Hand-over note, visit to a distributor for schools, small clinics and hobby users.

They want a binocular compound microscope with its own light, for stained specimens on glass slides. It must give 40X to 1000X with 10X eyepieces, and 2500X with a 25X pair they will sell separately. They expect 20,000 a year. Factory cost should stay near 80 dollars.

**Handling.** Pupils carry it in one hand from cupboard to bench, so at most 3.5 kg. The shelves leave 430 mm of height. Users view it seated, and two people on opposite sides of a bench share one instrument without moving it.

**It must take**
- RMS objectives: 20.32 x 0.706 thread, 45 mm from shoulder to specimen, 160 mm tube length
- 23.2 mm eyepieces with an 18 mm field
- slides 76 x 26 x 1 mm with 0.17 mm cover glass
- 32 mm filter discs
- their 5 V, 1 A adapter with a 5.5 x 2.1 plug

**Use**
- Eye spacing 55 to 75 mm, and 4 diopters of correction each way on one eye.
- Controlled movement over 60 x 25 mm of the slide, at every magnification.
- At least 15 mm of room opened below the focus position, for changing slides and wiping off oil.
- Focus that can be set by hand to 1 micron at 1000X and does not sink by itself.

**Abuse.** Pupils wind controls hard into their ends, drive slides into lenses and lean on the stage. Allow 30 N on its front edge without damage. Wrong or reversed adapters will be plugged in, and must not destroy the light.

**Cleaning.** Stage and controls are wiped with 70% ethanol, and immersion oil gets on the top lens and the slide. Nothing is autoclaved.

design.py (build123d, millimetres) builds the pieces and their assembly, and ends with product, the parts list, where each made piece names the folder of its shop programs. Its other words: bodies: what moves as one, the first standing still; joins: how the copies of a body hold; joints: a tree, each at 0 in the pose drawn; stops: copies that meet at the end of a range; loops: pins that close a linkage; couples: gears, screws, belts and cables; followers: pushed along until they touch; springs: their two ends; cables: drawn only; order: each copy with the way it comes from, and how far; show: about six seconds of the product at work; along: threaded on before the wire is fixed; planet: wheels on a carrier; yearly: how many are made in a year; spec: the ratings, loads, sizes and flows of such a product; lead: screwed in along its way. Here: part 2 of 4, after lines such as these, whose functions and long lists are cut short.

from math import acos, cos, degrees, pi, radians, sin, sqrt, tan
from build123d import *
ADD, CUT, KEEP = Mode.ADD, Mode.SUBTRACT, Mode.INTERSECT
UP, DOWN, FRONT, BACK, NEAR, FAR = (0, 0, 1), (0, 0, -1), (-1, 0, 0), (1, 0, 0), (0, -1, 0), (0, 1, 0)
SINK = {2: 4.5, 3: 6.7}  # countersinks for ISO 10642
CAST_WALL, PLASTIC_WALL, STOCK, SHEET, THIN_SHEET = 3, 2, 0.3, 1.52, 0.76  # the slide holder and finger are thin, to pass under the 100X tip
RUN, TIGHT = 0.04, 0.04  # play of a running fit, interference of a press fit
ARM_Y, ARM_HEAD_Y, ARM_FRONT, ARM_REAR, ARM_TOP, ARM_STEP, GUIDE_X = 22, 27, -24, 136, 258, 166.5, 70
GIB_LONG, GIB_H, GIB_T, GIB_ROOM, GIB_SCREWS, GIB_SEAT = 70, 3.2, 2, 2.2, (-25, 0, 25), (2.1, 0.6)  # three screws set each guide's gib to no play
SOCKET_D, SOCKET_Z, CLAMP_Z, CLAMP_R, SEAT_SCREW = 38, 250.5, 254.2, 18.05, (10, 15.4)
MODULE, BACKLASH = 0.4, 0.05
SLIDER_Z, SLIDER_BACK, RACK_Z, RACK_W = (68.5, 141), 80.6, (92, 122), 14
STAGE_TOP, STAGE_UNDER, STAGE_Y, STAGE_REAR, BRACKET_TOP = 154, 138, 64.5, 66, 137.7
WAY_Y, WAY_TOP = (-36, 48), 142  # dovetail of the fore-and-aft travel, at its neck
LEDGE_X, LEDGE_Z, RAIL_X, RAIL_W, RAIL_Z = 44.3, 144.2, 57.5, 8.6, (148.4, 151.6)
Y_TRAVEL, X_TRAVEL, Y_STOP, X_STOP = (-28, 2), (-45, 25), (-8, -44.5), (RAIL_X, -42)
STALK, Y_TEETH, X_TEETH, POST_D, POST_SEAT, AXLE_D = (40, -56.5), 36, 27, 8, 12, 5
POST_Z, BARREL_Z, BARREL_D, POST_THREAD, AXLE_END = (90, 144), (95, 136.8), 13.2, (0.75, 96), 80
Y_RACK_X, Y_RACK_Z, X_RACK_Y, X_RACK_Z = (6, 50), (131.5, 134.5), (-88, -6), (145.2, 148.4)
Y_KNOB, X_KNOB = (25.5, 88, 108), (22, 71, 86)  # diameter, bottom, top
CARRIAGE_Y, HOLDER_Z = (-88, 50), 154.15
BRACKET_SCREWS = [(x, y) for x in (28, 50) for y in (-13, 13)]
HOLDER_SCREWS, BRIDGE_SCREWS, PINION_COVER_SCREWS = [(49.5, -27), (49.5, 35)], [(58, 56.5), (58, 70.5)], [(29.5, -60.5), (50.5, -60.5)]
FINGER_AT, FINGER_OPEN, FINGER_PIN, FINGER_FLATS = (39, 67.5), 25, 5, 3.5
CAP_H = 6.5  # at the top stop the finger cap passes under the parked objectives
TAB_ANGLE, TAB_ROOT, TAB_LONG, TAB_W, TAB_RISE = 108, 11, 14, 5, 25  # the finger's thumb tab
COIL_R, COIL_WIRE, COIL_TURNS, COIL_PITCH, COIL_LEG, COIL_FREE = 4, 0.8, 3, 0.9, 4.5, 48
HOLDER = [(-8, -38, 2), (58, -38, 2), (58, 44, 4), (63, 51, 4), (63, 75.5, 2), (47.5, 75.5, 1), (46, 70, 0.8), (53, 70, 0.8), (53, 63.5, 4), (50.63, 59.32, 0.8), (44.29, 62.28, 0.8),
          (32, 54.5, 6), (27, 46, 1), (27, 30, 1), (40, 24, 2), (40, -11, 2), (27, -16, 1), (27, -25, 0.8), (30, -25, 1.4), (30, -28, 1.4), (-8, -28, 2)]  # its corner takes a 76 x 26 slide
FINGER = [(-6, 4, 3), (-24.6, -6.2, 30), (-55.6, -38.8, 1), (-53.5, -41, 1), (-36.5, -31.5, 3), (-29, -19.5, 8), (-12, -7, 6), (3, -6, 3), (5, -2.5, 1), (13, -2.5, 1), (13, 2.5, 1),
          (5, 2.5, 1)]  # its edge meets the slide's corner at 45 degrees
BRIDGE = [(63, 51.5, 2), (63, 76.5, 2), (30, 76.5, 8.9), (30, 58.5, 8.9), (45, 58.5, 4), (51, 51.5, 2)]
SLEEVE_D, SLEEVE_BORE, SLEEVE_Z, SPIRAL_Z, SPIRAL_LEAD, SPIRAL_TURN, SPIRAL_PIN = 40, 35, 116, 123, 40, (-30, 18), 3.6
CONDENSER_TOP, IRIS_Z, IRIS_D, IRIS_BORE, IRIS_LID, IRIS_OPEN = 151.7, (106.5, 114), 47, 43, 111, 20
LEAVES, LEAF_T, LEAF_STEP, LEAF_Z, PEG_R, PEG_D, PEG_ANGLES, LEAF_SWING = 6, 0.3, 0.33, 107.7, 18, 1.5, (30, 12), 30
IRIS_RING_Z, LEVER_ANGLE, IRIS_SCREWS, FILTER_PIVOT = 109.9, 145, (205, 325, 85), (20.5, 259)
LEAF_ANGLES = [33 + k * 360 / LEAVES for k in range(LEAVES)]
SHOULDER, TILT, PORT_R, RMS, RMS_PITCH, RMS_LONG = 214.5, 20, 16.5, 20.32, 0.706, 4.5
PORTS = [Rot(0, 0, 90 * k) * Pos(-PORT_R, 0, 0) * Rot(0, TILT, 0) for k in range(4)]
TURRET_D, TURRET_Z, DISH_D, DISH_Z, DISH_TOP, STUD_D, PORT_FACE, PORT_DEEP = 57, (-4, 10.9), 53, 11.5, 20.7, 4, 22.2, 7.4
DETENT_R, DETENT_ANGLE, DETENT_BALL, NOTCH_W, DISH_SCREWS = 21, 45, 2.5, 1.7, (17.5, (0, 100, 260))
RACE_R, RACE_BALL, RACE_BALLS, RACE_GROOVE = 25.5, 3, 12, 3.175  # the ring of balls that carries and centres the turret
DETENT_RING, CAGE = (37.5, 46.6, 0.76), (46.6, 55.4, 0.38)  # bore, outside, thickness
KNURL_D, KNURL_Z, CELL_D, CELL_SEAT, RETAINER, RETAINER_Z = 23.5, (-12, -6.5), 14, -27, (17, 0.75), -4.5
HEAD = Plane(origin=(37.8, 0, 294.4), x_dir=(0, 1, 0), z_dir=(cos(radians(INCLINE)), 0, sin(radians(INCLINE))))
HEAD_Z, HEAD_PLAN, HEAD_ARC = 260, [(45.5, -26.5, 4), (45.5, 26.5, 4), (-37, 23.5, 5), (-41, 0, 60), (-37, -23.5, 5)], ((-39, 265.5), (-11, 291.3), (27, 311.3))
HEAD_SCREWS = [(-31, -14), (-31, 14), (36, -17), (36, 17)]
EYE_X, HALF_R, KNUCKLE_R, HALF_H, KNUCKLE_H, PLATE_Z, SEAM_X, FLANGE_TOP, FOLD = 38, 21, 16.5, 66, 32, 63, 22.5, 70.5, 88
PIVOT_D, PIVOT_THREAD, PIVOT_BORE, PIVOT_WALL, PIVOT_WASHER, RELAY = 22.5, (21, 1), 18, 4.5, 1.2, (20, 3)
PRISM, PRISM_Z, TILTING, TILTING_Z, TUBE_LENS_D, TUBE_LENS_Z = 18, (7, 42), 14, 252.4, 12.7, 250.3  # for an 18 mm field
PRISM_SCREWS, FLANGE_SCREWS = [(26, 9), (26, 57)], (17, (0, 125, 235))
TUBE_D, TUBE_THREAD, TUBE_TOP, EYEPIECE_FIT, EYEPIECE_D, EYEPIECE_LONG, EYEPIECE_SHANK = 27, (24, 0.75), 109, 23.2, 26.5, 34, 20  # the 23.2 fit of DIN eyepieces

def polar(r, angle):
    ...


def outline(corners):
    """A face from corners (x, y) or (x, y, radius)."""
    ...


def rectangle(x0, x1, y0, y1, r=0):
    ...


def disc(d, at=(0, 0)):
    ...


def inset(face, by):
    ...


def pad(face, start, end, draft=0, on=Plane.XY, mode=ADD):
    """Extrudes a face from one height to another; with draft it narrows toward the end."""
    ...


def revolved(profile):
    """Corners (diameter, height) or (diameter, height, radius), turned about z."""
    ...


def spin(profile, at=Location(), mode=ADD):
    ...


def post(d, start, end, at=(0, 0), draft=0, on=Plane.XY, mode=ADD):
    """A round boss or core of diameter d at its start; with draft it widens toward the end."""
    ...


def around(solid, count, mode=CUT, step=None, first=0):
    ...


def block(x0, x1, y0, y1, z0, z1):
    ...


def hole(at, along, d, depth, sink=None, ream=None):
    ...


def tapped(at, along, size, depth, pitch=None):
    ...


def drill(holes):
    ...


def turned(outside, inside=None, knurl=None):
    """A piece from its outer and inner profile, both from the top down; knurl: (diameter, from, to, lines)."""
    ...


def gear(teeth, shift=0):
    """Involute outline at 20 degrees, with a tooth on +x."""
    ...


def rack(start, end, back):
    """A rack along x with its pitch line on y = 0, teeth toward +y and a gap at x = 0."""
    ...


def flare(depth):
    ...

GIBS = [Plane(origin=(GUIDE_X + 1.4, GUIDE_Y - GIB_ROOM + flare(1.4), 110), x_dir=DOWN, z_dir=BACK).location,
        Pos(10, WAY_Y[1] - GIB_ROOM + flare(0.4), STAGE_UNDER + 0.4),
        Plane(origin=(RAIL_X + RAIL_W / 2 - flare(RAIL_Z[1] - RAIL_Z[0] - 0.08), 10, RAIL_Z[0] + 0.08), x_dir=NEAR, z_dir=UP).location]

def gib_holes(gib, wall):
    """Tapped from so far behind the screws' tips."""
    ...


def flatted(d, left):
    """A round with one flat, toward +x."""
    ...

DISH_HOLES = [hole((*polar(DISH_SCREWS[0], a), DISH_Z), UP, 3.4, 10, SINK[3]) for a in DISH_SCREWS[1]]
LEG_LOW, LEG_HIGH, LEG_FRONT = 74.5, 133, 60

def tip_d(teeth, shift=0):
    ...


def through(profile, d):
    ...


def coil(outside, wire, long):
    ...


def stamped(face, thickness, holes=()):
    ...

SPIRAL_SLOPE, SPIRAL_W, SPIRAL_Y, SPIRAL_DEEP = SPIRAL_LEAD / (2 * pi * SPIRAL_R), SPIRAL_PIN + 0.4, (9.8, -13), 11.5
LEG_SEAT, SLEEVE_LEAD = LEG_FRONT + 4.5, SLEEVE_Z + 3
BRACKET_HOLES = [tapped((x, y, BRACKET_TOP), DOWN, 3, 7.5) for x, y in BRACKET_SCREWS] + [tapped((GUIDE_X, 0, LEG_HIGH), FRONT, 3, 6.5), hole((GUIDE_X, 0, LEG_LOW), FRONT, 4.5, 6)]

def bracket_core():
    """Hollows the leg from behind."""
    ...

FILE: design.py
def make_stage_bracket(cast=False):
    hollow, shelf = bracket_core(), BRACKET_TOP - 6
    with BuildPart() as bracket:
        pad(outline([(-20.3, -20.3, 12), (74, -20.3), (74, 20.3), (-20.3, 20.3, 12)]), BRACKET_TOP + STOCK, shelf, 1.5)
        pad(rectangle(LEG_FRONT - 0.4, 74, -18.5, 18.5, 1.5), shelf, SLIDER_Z[0], 0.8)
        post(SLEEVE_D - 0.5, SLEEVE_Z, shelf, draft=1)
        post(SLEEVE_BORE - 1.5, SLEEVE_LEAD, BRACKET_TOP + STOCK, draft=1.4, mode=CUT)
        post(SLEEVE_BORE - 1.5, SLEEVE_LEAD, SLEEVE_Z, draft=22, mode=CUT)  # leads the O-ring in
        add([hollow, block(GUIDE_X + STOCK, 80, -30, 30, 60, 140)], mode=CUT)
        if not cast:
            add([block(GUIDE_X, 80, -30, 30, 60, 140), block(-30, 80, -30, 30, BRACKET_TOP, 140)], mode=CUT)
            post(SLEEVE_BORE, SLEEVE_Z, BRACKET_TOP, mode=CUT)
            with BuildSketch(Plane.YZ.offset(-SLEEVE_D / 2 - 1)):
                SlotArc(Edge.make_line(*[(y, SPIRAL_Z - y * SPIRAL_SLOPE) for y in SPIRAL_Y]), SPIRAL_W)
            extrude(amount=SPIRAL_DEEP + 1, mode=CUT)
            post(8, LEG_FRONT - 1, LEG_SEAT, (0, LEG_LOW), on=Plane.YZ, mode=CUT)
            drill(BRACKET_HOLES)
    return bracket.part


def way(gib, bottom, top):
    """Section of the fore-and-aft dovetail, less the room for a gib on its far side."""
    return outline([(WAY_Y[0] - flare(z - STAGE_UNDER), z) for z in (bottom, top)] + [(WAY_Y[1] - gib + flare(z - STAGE_UNDER), z) for z in (top, bottom)])


FIXED_FRONT, VERNIER_X, VERNIER_Y, WAY_LAND = -47, (-27, -11), -72, 2.2
FIXED_Y = (WAY_Y[0], WAY_Y[1] - GIB_ROOM)
WAY_MIDDLE = (FIXED_Y[0] + WAY_LAND, FIXED_Y[1])
Y_RACK_LINE = STALK[1] + MODULE * Y_TEETH / 2
Y_RACK_SCREWS = [(x, Y_RACK_LINE + 4, size) for x, size in ((Y_RACK_X[0] + 5, 2.5), (Y_RACK_X[1] - 5, 2.5), (24, 3))]
FIXED_SINKS = [hole((x, y, WAY_TOP - 0.5), DOWN, 3.4, 5, SINK[3]) for x, y in BRACKET_SCREWS]
FIXED_HOLES = FIXED_SINKS + [tapped((x, y, Y_RACK_Z[1]), UP, size, 4.2) for x, y, size in [*Y_RACK_SCREWS, (*Y_STOP, 3)]]


def ticks(count, step, x, y0, y1, z):
    return [block(x + k * step - 0.15, x + k * step + 0.15, y0, y1 + (0 if k % 5 else (y1 - y0) / 2), z - 0.2, z + 1) for k in range(count)]


def make_fixed_plate(cast=False):
    wide = flare(WAY_TOP - STAGE_UNDER) + STOCK + 0.2
    with BuildPart() as plate:
        pad(rectangle(FIXED_FRONT, STAGE_REAR, FIXED_Y[0] - wide, FIXED_Y[1] + wide, 1), BRACKET_TOP, WAY_TOP + STOCK, 2)
        add(block(-60, 80, *WAY_MIDDLE, WAY_TOP - 0.5, 150), mode=CUT)
        pad(rectangle(FIXED_FRONT + 0.5, FIXED_FRONT + 4, FIXED_Y[0] + 5, FIXED_Y[1] - 5, 1), WAY_TOP - 0.5, 144.5, 2)
        pad(rectangle(VERNIER_X[0], Y_RACK_X[1] + 2, Y_RACK_LINE + 1, -28, 2), BRACKET_TOP, Y_RACK_Z[1], 2)
        pad(rectangle(*VERNIER_X, VERNIER_Y, -46, 4), BRACKET_TOP, 131.5, 2)
        pad(outline([(VERNIER_X[0], VERNIER_Y, 4), (VERNIER_X[1], VERNIER_Y, 4), (VERNIER_X[1], -STAGE_Y - 0.3, 1), (VERNIER_X[0], -STAGE_Y - 0.3, 1)]), BRACKET_TOP, STAGE_TOP, 1)
        if cast:
            pad(rectangle(-22, STAGE_REAR, -22, 22, 1), BRACKET_TOP, BRACKET_TOP - STOCK, 10)  # stock on the face that sits on the bracket
        post(SLEEVE_BORE + 1.5, BRACKET_TOP - STOCK, WAY_TOP, draft=4, mode=CUT)
        add([t.mirror(Plane.XZ) for t in ticks(11, 0.9, VERNIER_X[0] + 3.5, STAGE_Y + 0.3, STAGE_Y + 2.8, STAGE_TOP)], mode=CUT)
        if not cast:
            pad(rectangle(WAY_Y[0] - 10, WAY_Y[1] + 10, BRACKET_TOP, WAY_TOP) - way(GIB_ROOM, BRACKET_TOP - 1, WAY_TOP + 1), -50, 70, on=Plane.YZ, mode=CUT)
            add([block(-50, 70, y - 4, y + 4, WAY_TOP, 143) for y in FIXED_Y], mode=CUT)
            drill(FIXED_HOLES)
    return plate.part


STAGE_SKIN, POST_FLOOR = STAGE_TOP - 3.1, X_RACK_Z[1] + 0.6
RAIL_Y, STOP_SLOT, X_RACK_LINE = 55, 3.175, STALK[0] + MODULE * X_TEETH / 2
X_SLOT = [(X_STOP[0], X_STOP[1] - t) for t in X_TRAVEL]
STAGE_HOLES = [tapped((x, y, STAGE_UNDER), UP, 2, 3.6) for x, y in PINION_COVER_SCREWS] + [tapped((*X_STOP, STAGE_UNDER), UP, 3, 14.5)]
STAGE_GIB_HOLES = gib_holes(GIBS[1], 3.8)
STAGE_HOLES += [hole((h["at"][0], STAGE_Y, h["at"][2]), NEAR, 2.4, 3.5) for h in STAGE_GIB_HOLES] + STAGE_GIB_HOLES


def rail(gib, bottom, top):
    """Section of the cross dovetail, with the room for a gib behind it."""
    half = lambda z: RAIL_W / 2 - flare(RAIL_Z[1] - z)
    return [(RAIL_X - half(bottom), bottom), (RAIL_X + half(bottom) + gib, bottom), (RAIL_X + half(top) + gib, top), (RAIL_X - half(top), top)]


def slot(ends, width, start, end, draft=0, mode=CUT):
    with BuildSketch(mode=Mode.PRIVATE) as shape:
        SlotArc(Edge.make_line(*ends), width)
    face = shape.face()
    pad(face if face.normal_at().Z > 0 else -face, start, end, draft, mode=mode)


def stalk_core():
    return Solid.make_cone(POST_SEAT / 2 - 0.4, POST_SEAT / 2 - 0.9, POST_FLOOR - STOCK - STAGE_UNDER).moved(Pos(*STALK, STAGE_UNDER))


def make_stage_plate(cast=False):
    middle, top = WAY_MIDDLE, STAGE_TOP + 0.4
    with BuildPart() as plate:
        pad(outline([(STAGE_REAR, -STAGE_Y, 1), (STAGE_REAR, STAGE_Y, 1), (-47.5, STAGE_Y, 1.5), (-65, 0, 215), (-47.5, -STAGE_Y, 1.5)]), STAGE_UNDER, top, 1)
        chamfer(plate.faces().sort_by(Axis.Z)[-1].edges(), 0.7)
        pad(rectangle(LEDGE_X - 0.3, 80, -80, 80), top, LEDGE_Z, 1.5, mode=CUT)
        pad(rectangle(RAIL_X - 4.8, RAIL_X + 7.8, -RAIL_Y, RAIL_Y, 1), LEDGE_Z, RAIL_Z[0] + STOCK, 2)
        pad(rectangle(RAIL_X - RAIL_W / 2 - 0.3, RAIL_X + RAIL_W / 2 + 0.3, 1 - RAIL_Y, RAIL_Y - 1), RAIL_Z[0] + STOCK, RAIL_Z[1], 2)
        pad(rectangle(-80, 80, WAY_Y[0] + STOCK, WAY_Y[1] - STOCK), STAGE_UNDER, WAY_TOP - STOCK, 3, mode=CUT)
        pad(rectangle(-80, 80, *middle), WAY_TOP - STOCK, WAY_TOP + 0.2, mode=CUT)
        pad(rectangle(-80, LEDGE_X - 3, *middle, 2), WAY_TOP + 0.2, 145, 3, mode=CUT)
        pad(outline([(LEDGE_X - 3.2, middle[0] + 0.2, 2), (LEDGE_X - 3.2, middle[1] - 0.2, 2), (-48.5, middle[1] - 0.2, 2), (-57, 2, 90), (-51.5, middle[0] + 0.2, 2)]), 145, STAGE_SKIN, 3, mode=CUT)
        rear, front = [Y_STOP[0] - t + reach for t, reach in zip(Y_TRAVEL, (1.65, -1.65))]  # the ends of this pocket are the stage's stops
        for x0, x1, y0, y1 in ((-45, front - 2, -49.5, -40), (front, rear, -49.5, -40), (rear + 2, LEDGE_X - 3, -49.5, -40), (-45, 27.2, -62, -51.3), (-45, LEDGE_X - 3, 52, 62)):
            pad(rectangle(x0, x1, y0, y1, 1.5), STAGE_UNDER, STAGE_SKIN, 3, mode=CUT)
        for y0, y1 in ((2.5 - RAIL_Y, X_STOP[1] - 2.8), (X_STOP[1] + 2.8, RAIL_Y - 2.5)):
            pad(rectangle(RAIL_X - 2.2, RAIL_X + 4.8, y0, y1, 1.5), STAGE_UNDER, RAIL_Z[0] - 2, 3, mode=CUT)
        add(stalk_core(), mode=CUT)
        slot([(-10, 0), (23.5, 0)], 32.4, top, STAGE_SKIN, 4)
        add(ticks(51, 1, VERNIER_X[0] - 4.5, -STAGE_Y, -STAGE_Y + 3.5, STAGE_TOP), mode=CUT)
        if not cast:
            add(block(-70, 70, -70, 70, STAGE_TOP, top), mode=CUT)
            pad(way(0, STAGE_UNDER - 1, WAY_TOP), -70, 70, on=Plane.YZ, mode=CUT)
            pad(rectangle(RAIL_X - 9, RAIL_X + 9, RAIL_Z[0], RAIL_Z[1] + 0.5) - outline(rail(0, RAIL_Z[0] - 0.5, RAIL_Z[1] + 0.2)), -RAIL_Y - 1, RAIL_Y + 1, on=Plane.XZ, mode=CUT)
            post(POST_SEAT, STAGE_UNDER, POST_FLOOR, STALK, mode=CUT)
            drill(STAGE_HOLES)
    return plate.part


X_RACK_SCREWS = [(X_RACK_LINE + 3.7, y) for y in (X_RACK_Y[0] + 8, X_RACK_Y[1] - 8)]
CARRIAGE_HOLES = [tapped((x, y, HOLDER_Z), DOWN, 3, 6.8) for x, y in HOLDER_SCREWS] + [tapped((x, y, RAIL_Z[0]), UP, 2, 3.6) for x, y in X_RACK_SCREWS]
CARRIAGE_HOLES += gib_holes(GIBS[2], 3.7)
CARRIAGE_FRONT, CARRIAGE_NOTCH, GROOVE_TOP, STOP_DEEP = LEDGE_X + 0.4, (57.5, -71), RAIL_Z[1] + 0.15, 1.2


def make_cross_carriage():
    with BuildPart() as bar:
        add(block(CARRIAGE_FRONT, STAGE_REAR, *CARRIAGE_Y, RAIL_Z[0], HOLDER_Z))
        pad(outline(rail(GIB_ROOM, RAIL_Z[0] - 0.5, GROOVE_TOP)), -100, 100, on=Plane.XZ, mode=CUT)
        slot(X_SLOT, STOP_SLOT, GROOVE_TOP, GROOVE_TOP + STOP_DEEP)
        pad(rectangle(CARRIAGE_NOTCH[0], 80, -100, CARRIAGE_NOTCH[1], STOP_SLOT), RAIL_Z[0], HOLDER_Z, mode=CUT)
        drill(CARRIAGE_HOLES)
    return bar.part


X_RACK_BACK, Y_RACK_BACK = 7.1, 7.6
X_RACK_HOLES = [hole((x, y, X_RACK_Z[0]), UP, 2.4, 4, SINK[2]) for x, y in X_RACK_SCREWS]
Y_RACK_HOLES = [hole((x, y, Y_RACK_Z[0]), UP, size + 0.4, 4) for x, y, size in Y_RACK_SCREWS]


def make_cross_rack():
    with BuildPart() as bar:
        pad(rack(X_RACK_Y[0] - STALK[1], X_RACK_Y[1] - STALK[1], X_RACK_BACK), *X_RACK_Z, on=Plane(origin=(X_RACK_LINE, STALK[1], 0), x_dir=FAR, z_dir=UP))
        drill(X_RACK_HOLES)
    return bar.part


def make_stage_rack():
    with BuildPart() as bar:
        pad(rack(STALK[0] - Y_RACK_X[1], STALK[0] - Y_RACK_X[0], Y_RACK_BACK), *Y_RACK_Z, on=Plane(origin=(STALK[0], Y_RACK_LINE, 0), x_dir=FRONT, z_dir=UP))
        drill(Y_RACK_HOLES)
    return bar.part


POST = [(POST_SEAT - 1, POST_Z[1]), (POST_SEAT + TIGHT, POST_Z[1] - 0.5), (POST_SEAT + TIGHT, STAGE_UNDER), (POST_SEAT + 1.4, STAGE_UNDER), (POST_SEAT + 1.4, BARREL_Z[1]),
        (POST_D - RUN, BARREL_Z[1]), (POST_D - RUN, POST_Z[0] + 0.5), (POST_D - 1, POST_Z[0])]  # pressed home on its collar
Y_PINION_Z, KNOB_HUB = 131.7, 12
BARREL = [(tip_d(Y_TEETH), BARREL_Z[1]), (tip_d(Y_TEETH), Y_PINION_Z), (BARREL_D, Y_PINION_Z), (BARREL_D, BARREL_Z[0] + 0.3), (BARREL_D - 0.6, BARREL_Z[0])]
BARREL_KNURL = (BARREL_D, Y_KNOB[2] - KNOB_HUB / 2, Y_KNOB[2], 32)
X_PINION_Z, AXLE_FLAT = (POST_Z[1], X_RACK_Z[1] - 0.2), (4.4, AXLE_END + 9)
AXLE = [(tip_d(X_TEETH), X_PINION_Z[1]), (tip_d(X_TEETH), X_PINION_Z[0]), (AXLE_D - RUN, X_PINION_Z[0]), (AXLE_D - RUN, AXLE_END + 0.3), (AXLE_D - 0.6, AXLE_END)]
AXLE_HOLE = tapped((0, 0, AXLE_END), UP, 2, 5)


def make_stalk_post():
    return turned(POST, through(POST, AXLE_D))


def make_stage_barrel():
    with BuildPart() as barrel:
        add(turned(BARREL[2:], through(BARREL[2:], POST_D), BARREL_KNURL))
        pad(gear(Y_TEETH) - disc(POST_D), Y_PINION_Z, BARREL_Z[1])
    return barrel.part


def make_cross_axle():
    with BuildPart() as axle:
        add(turned(AXLE[2:]))
        pad(gear(X_TEETH), *X_PINION_Z)
        pad(rectangle(AXLE_FLAT[0] - AXLE_D / 2, 3, -3, 3), AXLE_END, AXLE_FLAT[1], mode=CUT)
        drill([AXLE_HOLE])
    return axle.part


def flutes(d, bottom, top, count):
    around(Solid.make_cone(1.2, 1.35, top - bottom).moved(Pos(d / 2 + 0.5, 0, bottom) * Rot(0, -0.6, 0)), count)


def make_stage_knob():
    d, bottom, top = Y_KNOB
    with BuildPart() as knob:
        spin([(d - 4.6, bottom), (d, bottom), (d - 0.4, top, 1), (BARREL_D - 0.08, top), (BARREL_D - 0.08, top - 3), (BARREL_D + 0.1, top - KNOB_HUB), (BARREL_D + 3.4, top - KNOB_HUB),
              (BARREL_D + 3.8, top - 2.2), (d - 5, top - 2.2)])
        flutes(d, bottom - 0.1, top + 0.1, 18)
    return knob.part


def make_cross_knob():
    d, bottom, top = X_KNOB
    with BuildPart() as knob:
        spin([(d - 4.4, bottom), (d, bottom), (d - 0.3, top, 0.8), (17, top), (17, top + 1.8), (9.8, top + 1.8), (9.8, POST_Z[0] - 0.5), (AXLE_D + 0.1, POST_Z[0] - 0.5), (AXLE_D + 0.1, AXLE_FLAT[1] - 1),
              (2.4, AXLE_FLAT[1] - 1), (2.4, AXLE_END - 2), (8.8, AXLE_END - 2), (9, top - 1.5), (d - 4.8, top - 1.5)])
        pad(flatted(AXLE_D + 0.2, AXLE_FLAT[0] + 0.2), AXLE_FLAT[1] - 1, AXLE_END, 0.5, mode=CUT)
        flutes(d, bottom - 0.1, top + 0.1, 16)
    return knob.part


PINION_COVER_Z = 130


def make_pinion_cover():
    x0, x1, inner = STALK[0] - 16.5, STALK[0] + 17.5, Y_RACK_LINE - 0.8
    with BuildPart() as cover:
        pad(rectangle(x0, x1, -STAGE_Y - 1.2, inner, 1), PINION_COVER_Z, STAGE_UNDER, 1)
        pad(rectangle(x0 + 1.4, x1 - 1.4, -STAGE_Y + 0.2, -40, 1), STAGE_UNDER, PINION_COVER_Z + 1.3, 1, mode=CUT)
        slot([STALK, (STALK[0], -40)], BARREL_D + 0.6, PINION_COVER_Z, PINION_COVER_Z + 1.3)
        for at in PINION_COVER_SCREWS:
            post(6.2, STAGE_UNDER, PINION_COVER_Z, at, 1)
            post(2.4, STAGE_UNDER - 2, STAGE_UNDER, at, mode=CUT)
            post(4.2, STAGE_UNDER - 2, PINION_COVER_Z, at, 1, mode=CUT)
    return cover.part


SPRING_PIN = (COIL_R + COIL_WIRE / 2 + 1, 2.8)
HOLDER_HOLES = [(at, 3.3) for at in HOLDER_SCREWS] + [(at, 2.4) for at in BRIDGE_SCREWS]
BRIDGE_HOLES = [(at, 2) for at in BRIDGE_SCREWS] + [(FINGER_AT, FINGER_PIN + 0.15), ((FINGER_AT[0] + SPRING_PIN[0], FINGER_AT[1] + SPRING_PIN[1]), 1.97)]
FINGER_EYE = (FINGER_PIN - 1, FINGER_FLATS - 0.5)


def make_slide_holder():
    return stamped(outline(HOLDER), THIN_SHEET, HOLDER_HOLES)


def make_holder_bridge():
    return stamped(outline(BRIDGE), SHEET, BRIDGE_HOLES)


def finger_eye(grow=0):
    return rectangle(-FINGER_EYE[0] / 2 - grow, FINGER_EYE[0] / 2 + grow, -FINGER_EYE[1] / 2 - grow, FINGER_EYE[1] / 2 + grow, 0.6 + grow)


def finger_blank(reach, r=0):
    """The finger's corners, with so much of its thumb tab."""
    tab = [(7, -TAB_W / 2, 3), (reach, -TAB_W / 2, r), (reach, TAB_W / 2, r), (6.5, TAB_W / 2, 1)]
    return FINGER + [(*tuple(Vector(x, y).rotate(Axis.Z, TAB_ANGLE))[:2], corner) for x, y, corner in tab]


def make_finger():
    root, bend, half = Rot(0, 0, TAB_ANGLE) * Pos(TAB_ROOT, 0), Axis((0, 0, 2 * THIN_SHEET), NEAR), TAB_W / 2
    tip = stamped(outline([(0, -half), (TAB_LONG, -half, 2), (TAB_LONG, half, 2), (0, half)]), THIN_SHEET)
    with BuildPart() as finger:
        pad(outline(finger_blank(TAB_ROOT)) - finger_eye(), 0, THIN_SHEET)
        add(Solid.revolve(rectangle(-half, half, 0, THIN_SHEET).moved(Plane.YZ.location), TAB_RISE, bend).moved(root))
        add(tip.rotate(bend, TAB_RISE).moved(root))
    return finger.part


def make_finger_cap():
    """z = 0 on the bridge."""
    roof = CAP_H - 1.5
    with BuildPart() as cap:
        spin([(14.6, 0.05), (17.5, 0.05), (17.3, CAP_H - 2.2), (14.5, CAP_H), (0, CAP_H), (0, -SHEET - 0.07), (FINGER_PIN - 0.1, -SHEET - 0.07), (FINGER_PIN + 0.1, roof), (13, roof), (14.3, roof - 1.3)])
        pad(finger_eye(TIGHT), -SHEET - 0.07, -SHEET - THIN_SHEET - 0.05)
        pad(rectangle(COIL_R + COIL_WIRE / 2 - 0.05, 6, -COIL_LEG - 0.2, 1.6 - COIL_LEG), roof + 0.2, 2.4, 1)  # the spring's upper leg bears here
    return cap.part


def make_finger_spring():
    high = COIL_TURNS * COIL_PITCH
    with BuildPart() as spring:
        with BuildLine() as wire:
            coil = Helix(COIL_PITCH, high, COIL_R, lefthand=True)
            Line(coil @ 0 - coil % 0 * COIL_LEG, coil @ 0)
            Line(coil @ 1, coil @ 1 + coil % 1 * COIL_LEG)
        for edge in wire.edges():
            with BuildSketch(Plane(origin=edge @ 0, z_dir=edge % 0)):
                Circle(COIL_WIRE / 2)
            sweep(path=edge, is_frenet=True)
    return spring.part


HOLDER_SCREW = ([(6.5, 7), (8, 6.2), (8, 1.5), (6, 1), (6, 0), (2.3, 0), (2.3, -1.1), (3, -1.1), (3, -5.2), (2.4, -5.5)], None, (8, 1.5, 6.2, 20))


def make_holder_screw():
    return turned(*HOLDER_SCREW)


# Condenser and iris
FOAM, FOAM_SEAT = (26, 32, 2), IRIS_LID + 1.3  # bore, outside, thickness; it drags on the iris ring
CONDENSER_RING = (132.3, 134.3, SLEEVE_BORE - 2.6)  # groove of the O-ring that gives it drag
CONDENSER_SEAT = 139.5  # an Abbe pair of f 8, which the open iris fills to NA 1.25; the top lens is flush, to be oiled to the slide
CONDENSER = ([(20.5, CONDENSER_TOP), (22, CONDENSER_TOP - 0.7), (22, 146), (25, 144.5), (25, 139.7), (SLEEVE_BORE - RUN, 135.5), (SLEEVE_BORE - RUN, CONDENSER_RING[1]), (CONDENSER_RING[2], CONDENSER_RING[1]),
              (CONDENSER_RING[2], CONDENSER_RING[0]), (SLEEVE_BORE - RUN, CONDENSER_RING[0]), (SLEEVE_BORE - RUN, IRIS_Z[1]), (IRIS_BORE - 0.1, IRIS_Z[1]), (IRIS_BORE - 0.1, IRIS_LID)],
             [(10.1, CONDENSER_TOP), (10.1, CONDENSER_TOP - 1), (12.1, CONDENSER_TOP - 1), (12.1, 149.2), (17, 149.2), (17, 143.2), (20.8, 143.2), (20.8, CONDENSER_SEAT), (22.05, CONDENSER_SEAT),
              (22.05, FOAM_SEAT), (FOAM[1] + 0.2, FOAM_SEAT), (FOAM[1] + 0.2, IRIS_LID)])
IRIS_SCREW_Z = (IRIS_LID + IRIS_Z[1]) / 2
CONDENSER_HOLES = ([tapped((*polar(IRIS_BORE / 2, a), IRIS_SCREW_Z), (*polar(-1, a), 0), 1.6, 3.2) for a in IRIS_SCREWS]
                   + [tapped((-SLEEVE_BORE / 2, 0, SPIRAL_Z), BACK, 3, 6)])
SPIRAL_PIN_PROFILE = [(2.5, 10), (4.5, 9), (4.5, 7), (SPIRAL_PIN, 6), (SPIRAL_PIN, 0), (2.3, 0), (2.3, -1.1), (3, -1.1), (3, -4.2), (2.4, -4.5)]
CUP_HOLES = [hole((*polar(IRIS_D / 2, a), IRIS_SCREW_Z), (*polar(-1, a), 0), 1.8, 2.5) for a in IRIS_SCREWS] + [tapped((*polar(*FILTER_PIVOT), IRIS_Z[0]), UP, 2, 4)]
IRIS_TURN = PEG_ANGLES[0] - PEG_ANGLES[1]
LEVER_W, LEVER_KNEE, LEVER_END, LEVER_DROOP = 6, 24.5, 30, 25
FILTER_Z, FILTER_STOP, FILTER_PEG, FILTER_SWING = (IRIS_Z[0] - 3, IRIS_Z[0]), polar(22, 291), 2.4, 188.7  # swung home against a peg, the ring is centred


def make_condenser_body():
    with BuildPart() as body:
        add(turned(*CONDENSER))
        drill(CONDENSER_HOLES)
    return body.part


def make_spiral_pin():
    return turned(SPIRAL_PIN_PROFILE)

def make_iris_cup(cast=False):
    with BuildPart() as cup:
        spin([(IRIS_OPEN, IRIS_Z[0]), (IRIS_D + 0.2, IRIS_Z[0]), (IRIS_D - 0.05, IRIS_Z[1]), (IRIS_BORE + 0.2, IRIS_Z[1]), (IRIS_BORE - 0.1, LEAF_Z), (IRIS_OPEN, LEAF_Z)])
        for angle in LEAF_ANGLES:
            post(PEG_D, LEAF_Z, IRIS_RING_Z, polar(PEG_R, angle))
        post(4, LEAF_Z, IRIS_RING_Z, polar(*FILTER_PIVOT))
        post(FILTER_PEG, IRIS_Z[0], IRIS_Z[0] - 2.5, FILTER_STOP, -1)
        sides = [Rot(0, 0, LEVER_ANGLE - turn) * Pos(r, way * LEVER_W / 2, 0) for r, turn, way in ((19.5, 0, 1), (26, 0, 1), (26, IRIS_TURN, -1), (19.5, IRIS_TURN, -1))]
        pad(inset(outline([tuple(p.position)[:2] for p in sides]), -0.07), IRIS_Z[1], IRIS_RING_Z - 0.1, 1, mode=CUT)  # the lever's window
        if not cast:
            drill(CUP_HOLES)
    return cup.part


LEAF_SLOT = [(Rot(0, 0, -swing) * Pos(Vector(polar(PEG_R, a)) - Vector(PEG_R, 0))).position for a, swing in zip(PEG_ANGLES, (0, LEAF_SWING))]
LEAF = [(x - PEG_R, y, r) for x, y, r in [(20.9, -2, 1.5), (21.05, 5, 2), (16.7, 11.2, 2), (10.5, 13, 3), (*polar(17.8, 74), 14), (*polar(17.4, 120), 2),
                                          (*polar(10.8, 128), 1), (*polar(11.6, 75), 9), (*polar(11.6, 22), 8), (13, -2, 1.5)]]  # about its pivot


def make_iris_leaf():
    with BuildPart() as leaf:
        add(stamped(outline(LEAF), LEAF_T, [((0, 0), PEG_D + 0.1)]))
        slot(LEAF_SLOT, PEG_D + 0.15, 0, LEAF_T)
    return leaf.part


def make_iris_ring():
    lever = [(20, 0), (LEVER_KNEE, 0), (LEVER_END, (LEVER_KNEE - LEVER_END) * tan(radians(LEVER_DROOP)))]
    with BuildPart() as part:
        pad(disc(IRIS_BORE - 0.3) - disc(IRIS_OPEN + 2), IRIS_RING_Z, IRIS_LID - 0.1)
        pad(outline([(r, z + IRIS_RING_Z) for r, z in lever] + [(r, z + IRIS_LID - 0.1) for r, z in lever[::-1]]), -LEVER_W / 2, LEVER_W / 2, on=Plane.XZ.rotated((0, 0, LEVER_ANGLE)))
        for angle in LEAF_ANGLES:
            post(PEG_D, LEAF_Z + 0.03, IRIS_RING_Z, polar(PEG_R, PEG_ANGLES[0] + angle))
    return part.part


def make_iris_pad():
    return ring(*FOAM)


def make_filter_ring():
    with BuildPart() as part:
        spin([(29, FILTER_Z[0]), (43, FILTER_Z[0]), (45, FILTER_Z[1]), (32.4, FILTER_Z[1]), (32.3, FILTER_Z[0] + 1), (29, FILTER_Z[0] + 1)])  # takes a 32 mm filter
        post(6.4, *FILTER_Z, polar(*FILTER_PIVOT))
        pad(rectangle(20, 29, -3, 3, 2).rotate(Axis.Z, FILTER_PIVOT[1] - 180), FILTER_Z[1], FILTER_Z[0] + 1, 2)  # finger tab
        post(FILTER_PEG + 1.6, *FILTER_Z[::-1], (FILTER_STOP[0], FILTER_STOP[1] - 0.8), 1, mode=CUT)
        post(2.2, *FILTER_Z, polar(*FILTER_PIVOT), mode=CUT)
        post(5.2, FILTER_Z[0], FILTER_Z[0] + 0.5, polar(*FILTER_PIVOT), mode=CUT)
    return part.part


# Nosepiece
DISH = [(DISH_D, DISH_TOP), (DISH_D, DISH_Z + 2), (TURRET_D - 1.6, DISH_Z + 2), (TURRET_D - 1, DISH_Z + 1.7), (TURRET_D - 1, DISH_Z)]
DISH_ALL_HOLES = DISH_HOLES + [hole((-10.6, 0, DISH_Z), UP, 15, 10), tapped((0, 0, DISH_Z), UP, 3, 10.5), tapped((*polar(DETENT_R, DETENT_ANGLE), DISH_Z), UP, 4, 10.5)]
RMS_CORE, PORT_THREAD = 19.6, 6.6
NOTCHES = [[polar(DETENT_R + r, DETENT_ANGLE + 90 * k) for r in (-0.2, 0.2)] for k in range(4)]
RACE_Z, RACE_PLACES, STUD_BORE = (TURRET_Z[1] + DISH_Z) / 2, [polar(RACE_R, k * 360 / RACE_BALLS) for k in range(RACE_BALLS)], STUD_D + 0.2
CAGE_HOLES, RING_SEAT = [(at, RACE_BALL + 0.1) for at in RACE_PLACES], DETENT_RING[1] + 0.06


def race(side):
    """The groove under (-1) or over (1) the balls."""
    return Solid.make_torus(RACE_R, RACE_GROOVE / 2).moved(Pos(0, 0, RACE_Z - side * (RACE_GROOVE - RACE_BALL) / 2))


def make_nose_dish():
    with BuildPart() as dish:
        add(turned(DISH))
        add(race(1), mode=CUT)
        drill(DISH_ALL_HOLES)
    return dish.part


def make_ball_cage():
    return stamped(disc(CAGE[1]) - disc(CAGE[0]), CAGE[2], CAGE_HOLES)


def make_detent_ring():
    """The hard track of the click ball. It is glued into the turret on a jig that finds the ports."""
    with BuildPart() as track:
        add(ring(*DETENT_RING))
        for ends in NOTCHES:
            slot(ends, NOTCH_W, 0, DETENT_RING[2])
    return track.part


def turret_face(d, inward=0):
    """A point of the cone that the objectives stand on."""
    return d, (d / 2 - PORT_R) * tan(radians(TILT)) - 1 + inward


def turret_hollow():
    return revolved([(8, TURRET_Z[1] + STOCK), (*turret_face(8.8, 5.4), 1), (*turret_face(43.6, 5.4), 1), (44, TURRET_Z[1] + STOCK)])


def turret_pins():
    """Cores for the light through each port, and for the pivot."""
    low, top = TURRET_Z[0], TURRET_Z[1] + STOCK
    return [Solid.make_cone(d / 2, d / 2 + 0.25, top - low).moved(Pos(*at, low)) for d, at in [(2.7, (0, 0))] + [(13, polar(14.8, 90 * k)) for k in range(4)]]


def make_turret(cast=False):
    low, top = TURRET_Z
    with BuildPart() as turret:
        spin([(0, low), (16.5, low), turret_face(TURRET_D - 2), (TURRET_D - 0.4, 3.5), (TURRET_D, top + STOCK), (0, top + STOCK)])
        around(Solid.make_cone(1.5, 1.3, 9).moved(Pos(TURRET_D / 2 + 0.5, 0, 1)), 32)
        add([turret_hollow(), *turret_pins()], mode=CUT)
        if not cast:
            post(TURRET_D + 2, top, top + 1, mode=CUT)
            post(STUD_BORE, low, top, mode=CUT)
            pad(disc(RING_SEAT) - disc(DETENT_RING[0]), top - DETENT_RING[2], top, mode=CUT)
            add(race(-1), mode=CUT)
            for port in PORTS:
                spin([(0, -5), (PORT_FACE, -5), (PORT_FACE, 0), (RMS, 0), (RMS, PORT_THREAD), (RMS_CORE, PORT_THREAD), (RMS_CORE, PORT_DEEP), (0, PORT_DEEP)], port, CUT)
    return turret.part


def barrel_outside(*nose):
    """An objective from its thread down; z = 0 at the shoulder."""
    return [(RMS - 0.9, RMS_LONG), (RMS, RMS_LONG - 0.45), (RMS, 1.1), (19.3, 1.1), (19.3, 0), (21.5, 0), (21.5, KNURL_Z[1]), (KNURL_D, KNURL_Z[1]), (KNURL_D, KNURL_Z[0]),
            (21.5, KNURL_Z[0]), (21.5, -16.5), (20.7, -16.9), *nose]


OBJECTIVE_KNURL, LOW_SEAT, MIDDLE_SEATS = (KNURL_D, *KNURL_Z, 60), -7.8, (-21.4, -35.6)  # all four image the slide 150 above the shoulder
LOW_BARREL = (barrel_outside((20.7, -26.1), (19.9, -26.5)), [(12.6, RMS_LONG), (12.6, LOW_SEAT), (10, LOW_SEAT), (10, -26.5)], OBJECTIVE_KNURL)
MIDDLE_BARREL = (barrel_outside((20.7, -31), (19, -31), (19, -37), (16, -38.6)),
                 [(12.6, RMS_LONG), (12.6, MIDDLE_SEATS[0]), (8.1, MIDDLE_SEATS[0]), (8.1, MIDDLE_SEATS[1]), (6, MIDDLE_SEATS[1]), (6, -38.6)], OBJECTIVE_KNURL)
SPRUNG_BARREL = (barrel_outside((20.7, -34.5), (19, -34.5), (19, -40.6), (18.2, -41)),
                 [(RETAINER[0], RMS_LONG), (RETAINER[0], RETAINER_Z), (16.25, RETAINER_Z), (16.25, CELL_SEAT), (CELL_D, CELL_SEAT), (CELL_D, -41)], OBJECTIVE_KNURL)
CELL_TOP, CELL_TRAVEL = CELL_SEAT + 2, 2
DRY_SEATS, DRY_FACE = (-33.4, -40.1, -43.9), -44.3  # 40X: two doublets and a half ball, 0.53 over a 0.17 cover glass
OIL_SEATS, OIL_FACE = (-37.1, -42.4, -44.1), -44.7  # 100X: two doublets, a meniscus and a ball, 0.13 over the cover glass


def cell(seats, face, *mouth):
    """Outside and inside of a lens cell, whose tip stays just behind the front lens's face."""
    steps = [(d, z) for d, *ends in zip((8.1, 6.1, 4.1), (CELL_TOP, *seats), seats) for z in ends]
    return [(16, CELL_TOP), (16, CELL_SEAT), (CELL_D - RUN, CELL_SEAT), (CELL_D - RUN, -42.3), (6, face + 0.05)], [*steps, *mouth, (mouth[-1][0], face + 0.05)]


DRY_CELL, OIL_CELL = cell(DRY_SEATS, DRY_FACE, (3.1, DRY_SEATS[2])), cell(OIL_SEATS, OIL_FACE, (2.6, OIL_SEATS[2]), (1.45, OIL_SEATS[2] - 0.35))
RETAINER_RING = ([(RETAINER[0] - 1, -0.5), (RETAINER[0], -1), (RETAINER[0], RETAINER_Z + 0.5), (RETAINER[0] - 1, RETAINER_Z), (12, RETAINER_Z), (12, CELL_TOP + CELL_TRAVEL)],
                 [(10, -0.5), (10, CELL_TOP + CELL_TRAVEL)])  # its sleeve stops the cell and shades the spring
RETAINER_PINS = [hole((x, 0, -0.5), DOWN, 1.5, 2) for x in (-6.5, 6.5)]  # for a pin spanner
CELL_SPRING = (15, 0.7, RETAINER_Z - CELL_TOP)  # outside, wire, fitted length


def make_barrel_4x():
    return turned(*LOW_BARREL)


def make_barrel_10x():
    return turned(*MIDDLE_BARREL)


def make_sprung_barrel():
    return turned(*SPRUNG_BARREL)


def make_dry_cell():
    return turned(*DRY_CELL)


def make_oil_cell():
    return turned(*OIL_CELL)


def make_cell_retainer():
    with BuildPart() as retainer:
        add(turned(*RETAINER_RING))
        drill(RETAINER_PINS)
    return retainer.part


def make_cell_spring():
    return coil(*CELL_SPRING)


# Head
HEAD_CURVE = Edge.make_three_point_arc(*HEAD_ARC)
HEAD_R, HEAD_CENTRE = HEAD_CURVE.radius, Plane.XZ.location * Pos(HEAD_CURVE.arc_center)
FACE_Z, HEAD_RIM, PLATE_TOP, NECK_Z = -0.5, HEAD_Z + 0.3, HEAD_Z + CAST_WALL, HEAD_Z - 1.7
PLATE_SINKS = [hole((x, y, HEAD_Z), UP, 3.4, 4, SINK[3]) for x, y in HEAD_SCREWS]
HEAD_HOLES = [tapped((x, y, PLATE_TOP), UP, 3, 6) for x, y in HEAD_SCREWS]
PIVOT_HOLE = hole(HEAD.origin, -HEAD.z_dir, PIVOT_D - 0.5, PIVOT_WALL + 1, ream=PIVOT_D)


def head_form(wall, face):
    with BuildPart() as form:
        pad(inset(outline(HEAD_PLAN), wall), HEAD_RIM, 320, 1)
        spin([(0, -40), (2 * (HEAD_R - wall), -40), (2 * (HEAD_R - wall), 40), (0, 40)], HEAD_CENTRE, KEEP)
        pad(rectangle(-60, 60, -60, 60), face, 60, on=HEAD, mode=CUT)
    return form.part


def make_head_housing(cast=False):
    outside, inside = head_form(0, FACE_Z), head_form(CAST_WALL - 0.5, -PIVOT_WALL)
    with BuildPart() as bosses:
        for at in HEAD_SCREWS:
            post(6.4, PLATE_TOP, 310, at, 1.5)
        add(inside, mode=KEEP)
    with BuildPart() as housing:
        add(outside)
        spin([(0, FACE_Z), (30.4, FACE_Z), (28.6, 0), (0, 0)], HEAD.location)
        add(inside, mode=CUT)
        add(bosses.part)
        if not cast:
            drill(HEAD_HOLES + [PIVOT_HOLE])
    return housing.part


def make_head_cover():
    crown = [(-30, 3), (-24, 3), (-15, 4.6), (-13.5, 5.4), (0, 6, 100), (13.5, 5.4), (15, 4.6), (24, 3), (30, 3)]
    with BuildPart() as cover:
        for wall, mode in ((0, ADD), (2.4, CUT)):
            with BuildPart(mode=mode):
                pad(inset(outline(HEAD_PLAN), 1.5 * wall - 0.1), HEAD_RIM, 330, 1)
                spin([(2 * HEAD_R, -30), *[(2 * (HEAD_R + h - wall), y, *r) for y, h, *r in crown], (2 * HEAD_R, 30)], HEAD_CENTRE, KEEP)
                pad(rectangle(-60, 60, -60, 60), FACE_Z - wall, 60, on=HEAD, mode=CUT)
    return cover.part


DOVE_LAND, LENS_NOSE = 0.6, (15.5, TUBE_LENS_Z - 1)
DOVE_NECK = SOCKET_D - 0.1 - 2 * flare(NECK_Z - SOCKET_Z - DOVE_LAND)


def make_head_plate(cast=False):
    nest = TILTING / 2 + 0.06
    with BuildPart() as plate:
        pad(inset(outline(HEAD_PLAN), CAST_WALL - 0.3), HEAD_Z, PLATE_TOP, 2)
        spin([(0, HEAD_Z), (50, HEAD_Z), (49.6, NECK_Z), (SOCKET_D + 1, NECK_Z), (SOCKET_D + 0.4, SOCKET_Z - STOCK), (0, SOCKET_Z - STOCK)])
        post(LENS_NOSE[0], SOCKET_Z - STOCK, LENS_NOSE[1], draft=-5)
        post(25, TILTING_Z + 1.5, PLATE_TOP, draft=3, mode=CUT)
        pad(rectangle(-nest, nest, -nest, nest), TILTING_Z + 1.5, TILTING_Z, 1, mode=CUT)  # squares the tilting prism to the head
        post(TUBE_LENS_D + 0.05, TUBE_LENS_Z, TILTING_Z, draft=1, mode=CUT)
        post(TUBE_LENS_D - 1.3, LENS_NOSE[1], TUBE_LENS_Z, draft=3, mode=CUT)
        if not cast:
            spin([(DOVE_NECK, NECK_Z), (SOCKET_D + 4, NECK_Z), (SOCKET_D + 4, SOCKET_Z - 1), (LENS_NOSE[0], SOCKET_Z - 1), (LENS_NOSE[0], SOCKET_Z), (SOCKET_D - 0.1, SOCKET_Z),
                  (SOCKET_D - 0.1, SOCKET_Z + DOVE_LAND)], mode=CUT)
            drill(PLATE_SINKS)
    return plate.part


def make_clamp_knob():
    with BuildPart() as knob:
        spin([(4.23, 0), (8.6, 0), (8.3, 17, 2), (0, 17), (0, 15), (3.4, 15), (3.5, 10), (4.04, 10)])
        around(Solid.make_cone(0.4, 0.55, 17).moved(Pos(4.35, 0, 0) * Rot(0, -0.5, 0)), 18)
    return knob.part


PIVOT_HEAD = PIVOT_WALL + PIVOT_WASHER
PIVOT_TOP, PIVOT_END = PIVOT_HEAD + 2.5, -6.5
PIVOT = [(26.4, PIVOT_TOP), (27, PIVOT_TOP - 0.3), (27, PIVOT_HEAD), (PIVOT_D - RUN, PIVOT_HEAD), (PIVOT_D - RUN, 0), (19.7, 0), (19.7, -1.5), (PIVOT_THREAD[0], -1.5),
         (PIVOT_THREAD[0], PIVOT_END + 0.6), (19.8, PIVOT_END)]
PIVOT_INSIDE = [(RELAY[0] + 0.1, PIVOT_TOP), (RELAY[0] + 0.1, PIVOT_TOP - RELAY[1]), (PIVOT_BORE, PIVOT_TOP - RELAY[1]), (PIVOT_BORE, PIVOT_END)]
PIVOT_PINS = [hole((x, 0, PIVOT_TOP), DOWN, 1.5, 1.4) for x in (-11.7, 11.7)]  # for a pin spanner


def make_head_pivot():
    """Screwed home on its shoulder, with thread lock."""
    with BuildPart() as pivot:
        add(turned(PIVOT, PIVOT_INSIDE))
        drill(PIVOT_PINS)
    return pivot.part


HALF = [(-7, HALF_R), (EYE_X + HALF_R, HALF_R, HALF_R - 0.1), (EYE_X + HALF_R, -HALF_R, HALF_R - 0.1), (20, -HALF_R, 1.5), (8, -8.4), (-7, 0)]
LUG_Y, HALF_DRAFT, CAP_SEAT = HALF_R - PLASTIC_WALL - 0.1, 0.5, 28.4
LUG_HOLES = [tapped((x, side * LUG_Y, z), (0, -side, 0), 2, 4) for x, z in PRISM_SCREWS for side in (-1, 1)]
FLANGE_AT = [(EYE_X + polar(FLANGE_SCREWS[0], a)[0], polar(FLANGE_SCREWS[0], a)[1]) for a in FLANGE_SCREWS[1]]
END_HOLES = [tapped((x, y, HALF_H), DOWN, 2, 3.6) for x, y in FLANGE_AT]
LOWER_HOLES = [tapped((0, 0, z), way, PIVOT_THREAD[0], deep, PIVOT_THREAD[1]) for z, way, deep in ((0, UP, 10), (KNUCKLE_H, DOWN, 10))]
UPPER_HOLES = [hole((0, 0, KNUCKLE_H), UP, PIVOT_D - 0.5, PIVOT_WALL + 1, ream=PIVOT_D)]
SIDEWAYS = Plane.YZ
LOW_POCKET, HIGH_POCKET = [[(12.1, end), (15.3, end), (15.3, lug), (18.3, lug), (18.3, inner), (12.1, inner)]
                           for end, lug, inner in ((3.4, PRISM_SCREWS[0][1] + 5, KNUCKLE_H - 2), (PLATE_Z - 0.4, PRISM_SCREWS[1][1] - 5, KNUCKLE_H + 1))]


def box_corners(y0, y1, z0, z1):
    return [(y0, z0), (y1, z0), (y1, z1), (y0, z1)]


PRISM_POCKETS = [[(LOW_POCKET, -3.5), (HIGH_POCKET, 14), (box_corners(-9.6, 14.1, 3.4, KNUCKLE_H - 2), 13)],
                 [(LOW_POCKET, 14), (HIGH_POCKET, 10.2), (box_corners(-10.4, 14.1, KNUCKLE_H + 2, PLATE_Z - 1), 16)]]  # outline and floor of each
POCKET_END, CHEEK_END, LAND_W, LAND_GAP, KNUCKLE_GAP = (-PRISM / 2 - 0.05, 8), 34, 2, PRISM + 0.1, 0.2  # each prism lies between two milled lands


def prism_core(upper):
    """What the side core takes out of a prism housing."""
    middle, end, taper = PRISM_Z[upper] + PRISM / 2, POCKET_END[upper], tan(radians(HALF_DRAFT))
    half = PRISM / 2 + 0.06 + (CHEEK_END - end) * taper
    with BuildPart() as core:
        add(block(SEAM_X, 80, -30, 30, -5, PLATE_Z))
        pad(rectangle(-15.4, 15.4, 3, PLATE_Z, 2), SEAM_X, 19.2, 3, SIDEWAYS)
        for corners, floor in PRISM_POCKETS[upper]:
            pad(outline([(*p, 0.8) for p in corners]), SEAM_X, floor, 1, SIDEWAYS)
        for side in (-1, 1):
            for _, at in PRISM_SCREWS:
                pad(rectangle(*sorted((side * 15.4, side * LUG_Y)), at - 3.5, at + 3.5, 0.5), SEAM_X, SEAM_X + 6.5, 0.8, SIDEWAYS, CUT)
            pad(rectangle(*sorted((side * 8, side * 11.6)), middle - 4, middle + 4), CHEEK_END, 12, -HALF_DRAFT, SIDEWAYS, CUT)
        pad(rectangle(-half, half, middle - half, middle + half), CHEEK_END, end, HALF_DRAFT, SIDEWAYS)
        for side in (-1, 1):
            pad(rectangle(*sorted((side * (PRISM / 2 - 0.1), side * 10.5)), middle - LAND_W / 2 + 0.4, middle + LAND_W / 2 - 0.4), CHEEK_END, end, -HALF_DRAFT, SIDEWAYS, CUT)
    return core.part


def prism_housing(upper, cast):
    """The half with the upper or the lower knuckle; +x points to its eyepiece."""
    wide, narrow, way = (HALF_H, 0, -1) if upper else (0, HALF_H, 1)
    core, step, middle = prism_core(upper), KNUCKLE_H - way * KNUCKLE_GAP, PRISM_Z[upper] + PRISM / 2
    face = KNUCKLE_H + way * STOCK
    with BuildPart() as half:
        pad(outline(HALF), wide, narrow, HALF_DRAFT)
        pad(disc(2 * KNUCKLE_R), wide, step, HALF_DRAFT)
        for relief in (disc(2 * KNUCKLE_R + 0.7), rectangle(-30, 7.1, -30, 30)):
            pad(relief, narrow, step, HALF_DRAFT, mode=CUT)
        post(2 * KNUCKLE_R - 1.5, step, face, draft=-10)
        if upper:
            spin([(0, face), (PIVOT_D - 2, face), (PIVOT_D - 1.5, KNUCKLE_H + PIVOT_WALL), (CAP_SEAT - 1, KNUCKLE_H + PIVOT_WALL), (CAP_SEAT, HALF_H), (0, HALF_H)], mode=CUT)
        else:
            spin([(0, 0), (PIVOT_THREAD[0] - 1.4, 0), (PIVOT_THREAD[0] - 2, middle), (PIVOT_THREAD[0] - 1.4, face), (0, face)], mode=CUT)
        add(core, mode=CUT)
        post(TUBE_THREAD[0] + 1.2, PLATE_Z, HALF_H, (EYE_X, 0), 2, mode=CUT)
        if not cast:
            post(2 * KNUCKLE_R - 1, KNUCKLE_H, face, mode=CUT)
            add(block(POCKET_END[upper], CHEEK_END, -LAND_GAP / 2, LAND_GAP / 2, middle - LAND_W, middle + LAND_W), mode=CUT)
            drill(LUG_HOLES + END_HOLES + (UPPER_HOLES if upper else LOWER_HOLES))
    return half.part


def make_far_prism_housing(cast=False):
    return prism_housing(False, cast)


def make_near_prism_housing(cast=False):
    return prism_housing(True, cast).mirror(Plane.YZ)


COVER_SINKS = [hole((x, side * HALF_R, z), (0, -side, 0), 2.4, 2.5, SINK[2]) for x, z in PRISM_SCREWS for side in (-1, 1)]


def make_prism_cover(cast=False):
    with BuildPart() as cover:
        for wall, mode in ((0, ADD), (PLASTIC_WALL, CUT)):
            with BuildPart(mode=mode):
                r, tip = HALF_R - wall, EYE_X + HALF_R - wall - 0.3
                pad(outline([(SEAM_X + 0.15, -r), (tip, 0.6 - r, r - 0.8), (tip, r - 0.6, r - 0.8), (SEAM_X + 0.15, r)]), 0, PLATE_Z - 0.15)
                pad(outline([(0, wall), (27 - 0.4 * wall, wall + 0.5), (62 - 0.4 * wall, wall + 25.5), (62, PLATE_Z + 1 if wall else PLATE_Z - 1), (0, PLATE_Z + 1 if wall else PLATE_Z)]), -30, 30, on=Plane.XZ, mode=KEEP)
        if not cast:
            drill(COVER_SINKS)
    return cover.part


FLANGE_SEAT = FLANGE_TOP - 2.2
FLANGE_HOLES = [hole((x - EYE_X, y, FLANGE_SEAT), DOWN, 2.8, 3) for x, y in FLANGE_AT]  # each flange shifts 0.4 any way, and is locked where the two images fall together
TUBE_HOLE = tapped((0, 0, FLANGE_TOP), DOWN, TUBE_THREAD[0], 6.5, TUBE_THREAD[1])


def tube_flange(cast):
    with BuildPart() as flange:
        pad(inset(outline([(7, HALF_R, 1), *HALF[1:4], (7, -7.35)]), 0.4).moved(Pos(-EYE_X, 0)), HALF_H, FLANGE_TOP, 3)
        post(2 * KNUCKLE_R + 0.8, HALF_H, FLANGE_TOP, (-EYE_X, 0), 3, mode=CUT)
        post(21.8, HALF_H, FLANGE_TOP, draft=4, mode=CUT)
        for h in FLANGE_HOLES:
            post(4.7, FLANGE_SEAT, FLANGE_TOP, h["at"][:2], 3, mode=CUT)
        if not cast:
            drill(FLANGE_HOLES + [TUBE_HOLE])
    return flange.part


def spacing_tick(start, end, eyes=2 * EYE_X):
    return block(start, end, -0.2, 0.2, FLANGE_TOP - 0.2, FLANGE_TOP + 1).rotate(Axis.Z, 45 - 2 * degrees(acos(eyes / 2 / EYE_X)))


def make_far_flange(cast=False):
    """Carries the mark that the hinge cap's scale is read by."""
    return tube_flange(cast) - spacing_tick(KNUCKLE_R, KNUCKLE_R + 4).moved(Pos(-EYE_X, 0))


def make_near_flange(cast=False):
    return tube_flange(cast).mirror(Plane.YZ)


def make_hinge_cap():
    """Its ticks read the eye spacing, 55 to 75 in steps of 5."""
    with BuildPart() as cap:
        spin([(0, FLANGE_TOP), (2 * KNUCKLE_R - 0.6, FLANGE_TOP, 0.6), (2 * KNUCKLE_R - 0.2, HALF_H), (CAP_SEAT - 0.1, HALF_H), (CAP_SEAT - 0.2, HALF_H - 2.8), (CAP_SEAT - 3.8, HALF_H - 2.8),
              (CAP_SEAT - 4.2, FLANGE_TOP - 2.2), (0, FLANGE_TOP - 2.2)])
        add([spacing_tick(KNUCKLE_R - 5, KNUCKLE_R, eyes) for eyes in range(55, 76, 5)], mode=CUT)
    return cap.part


TUBE_END = HALF_H - 1
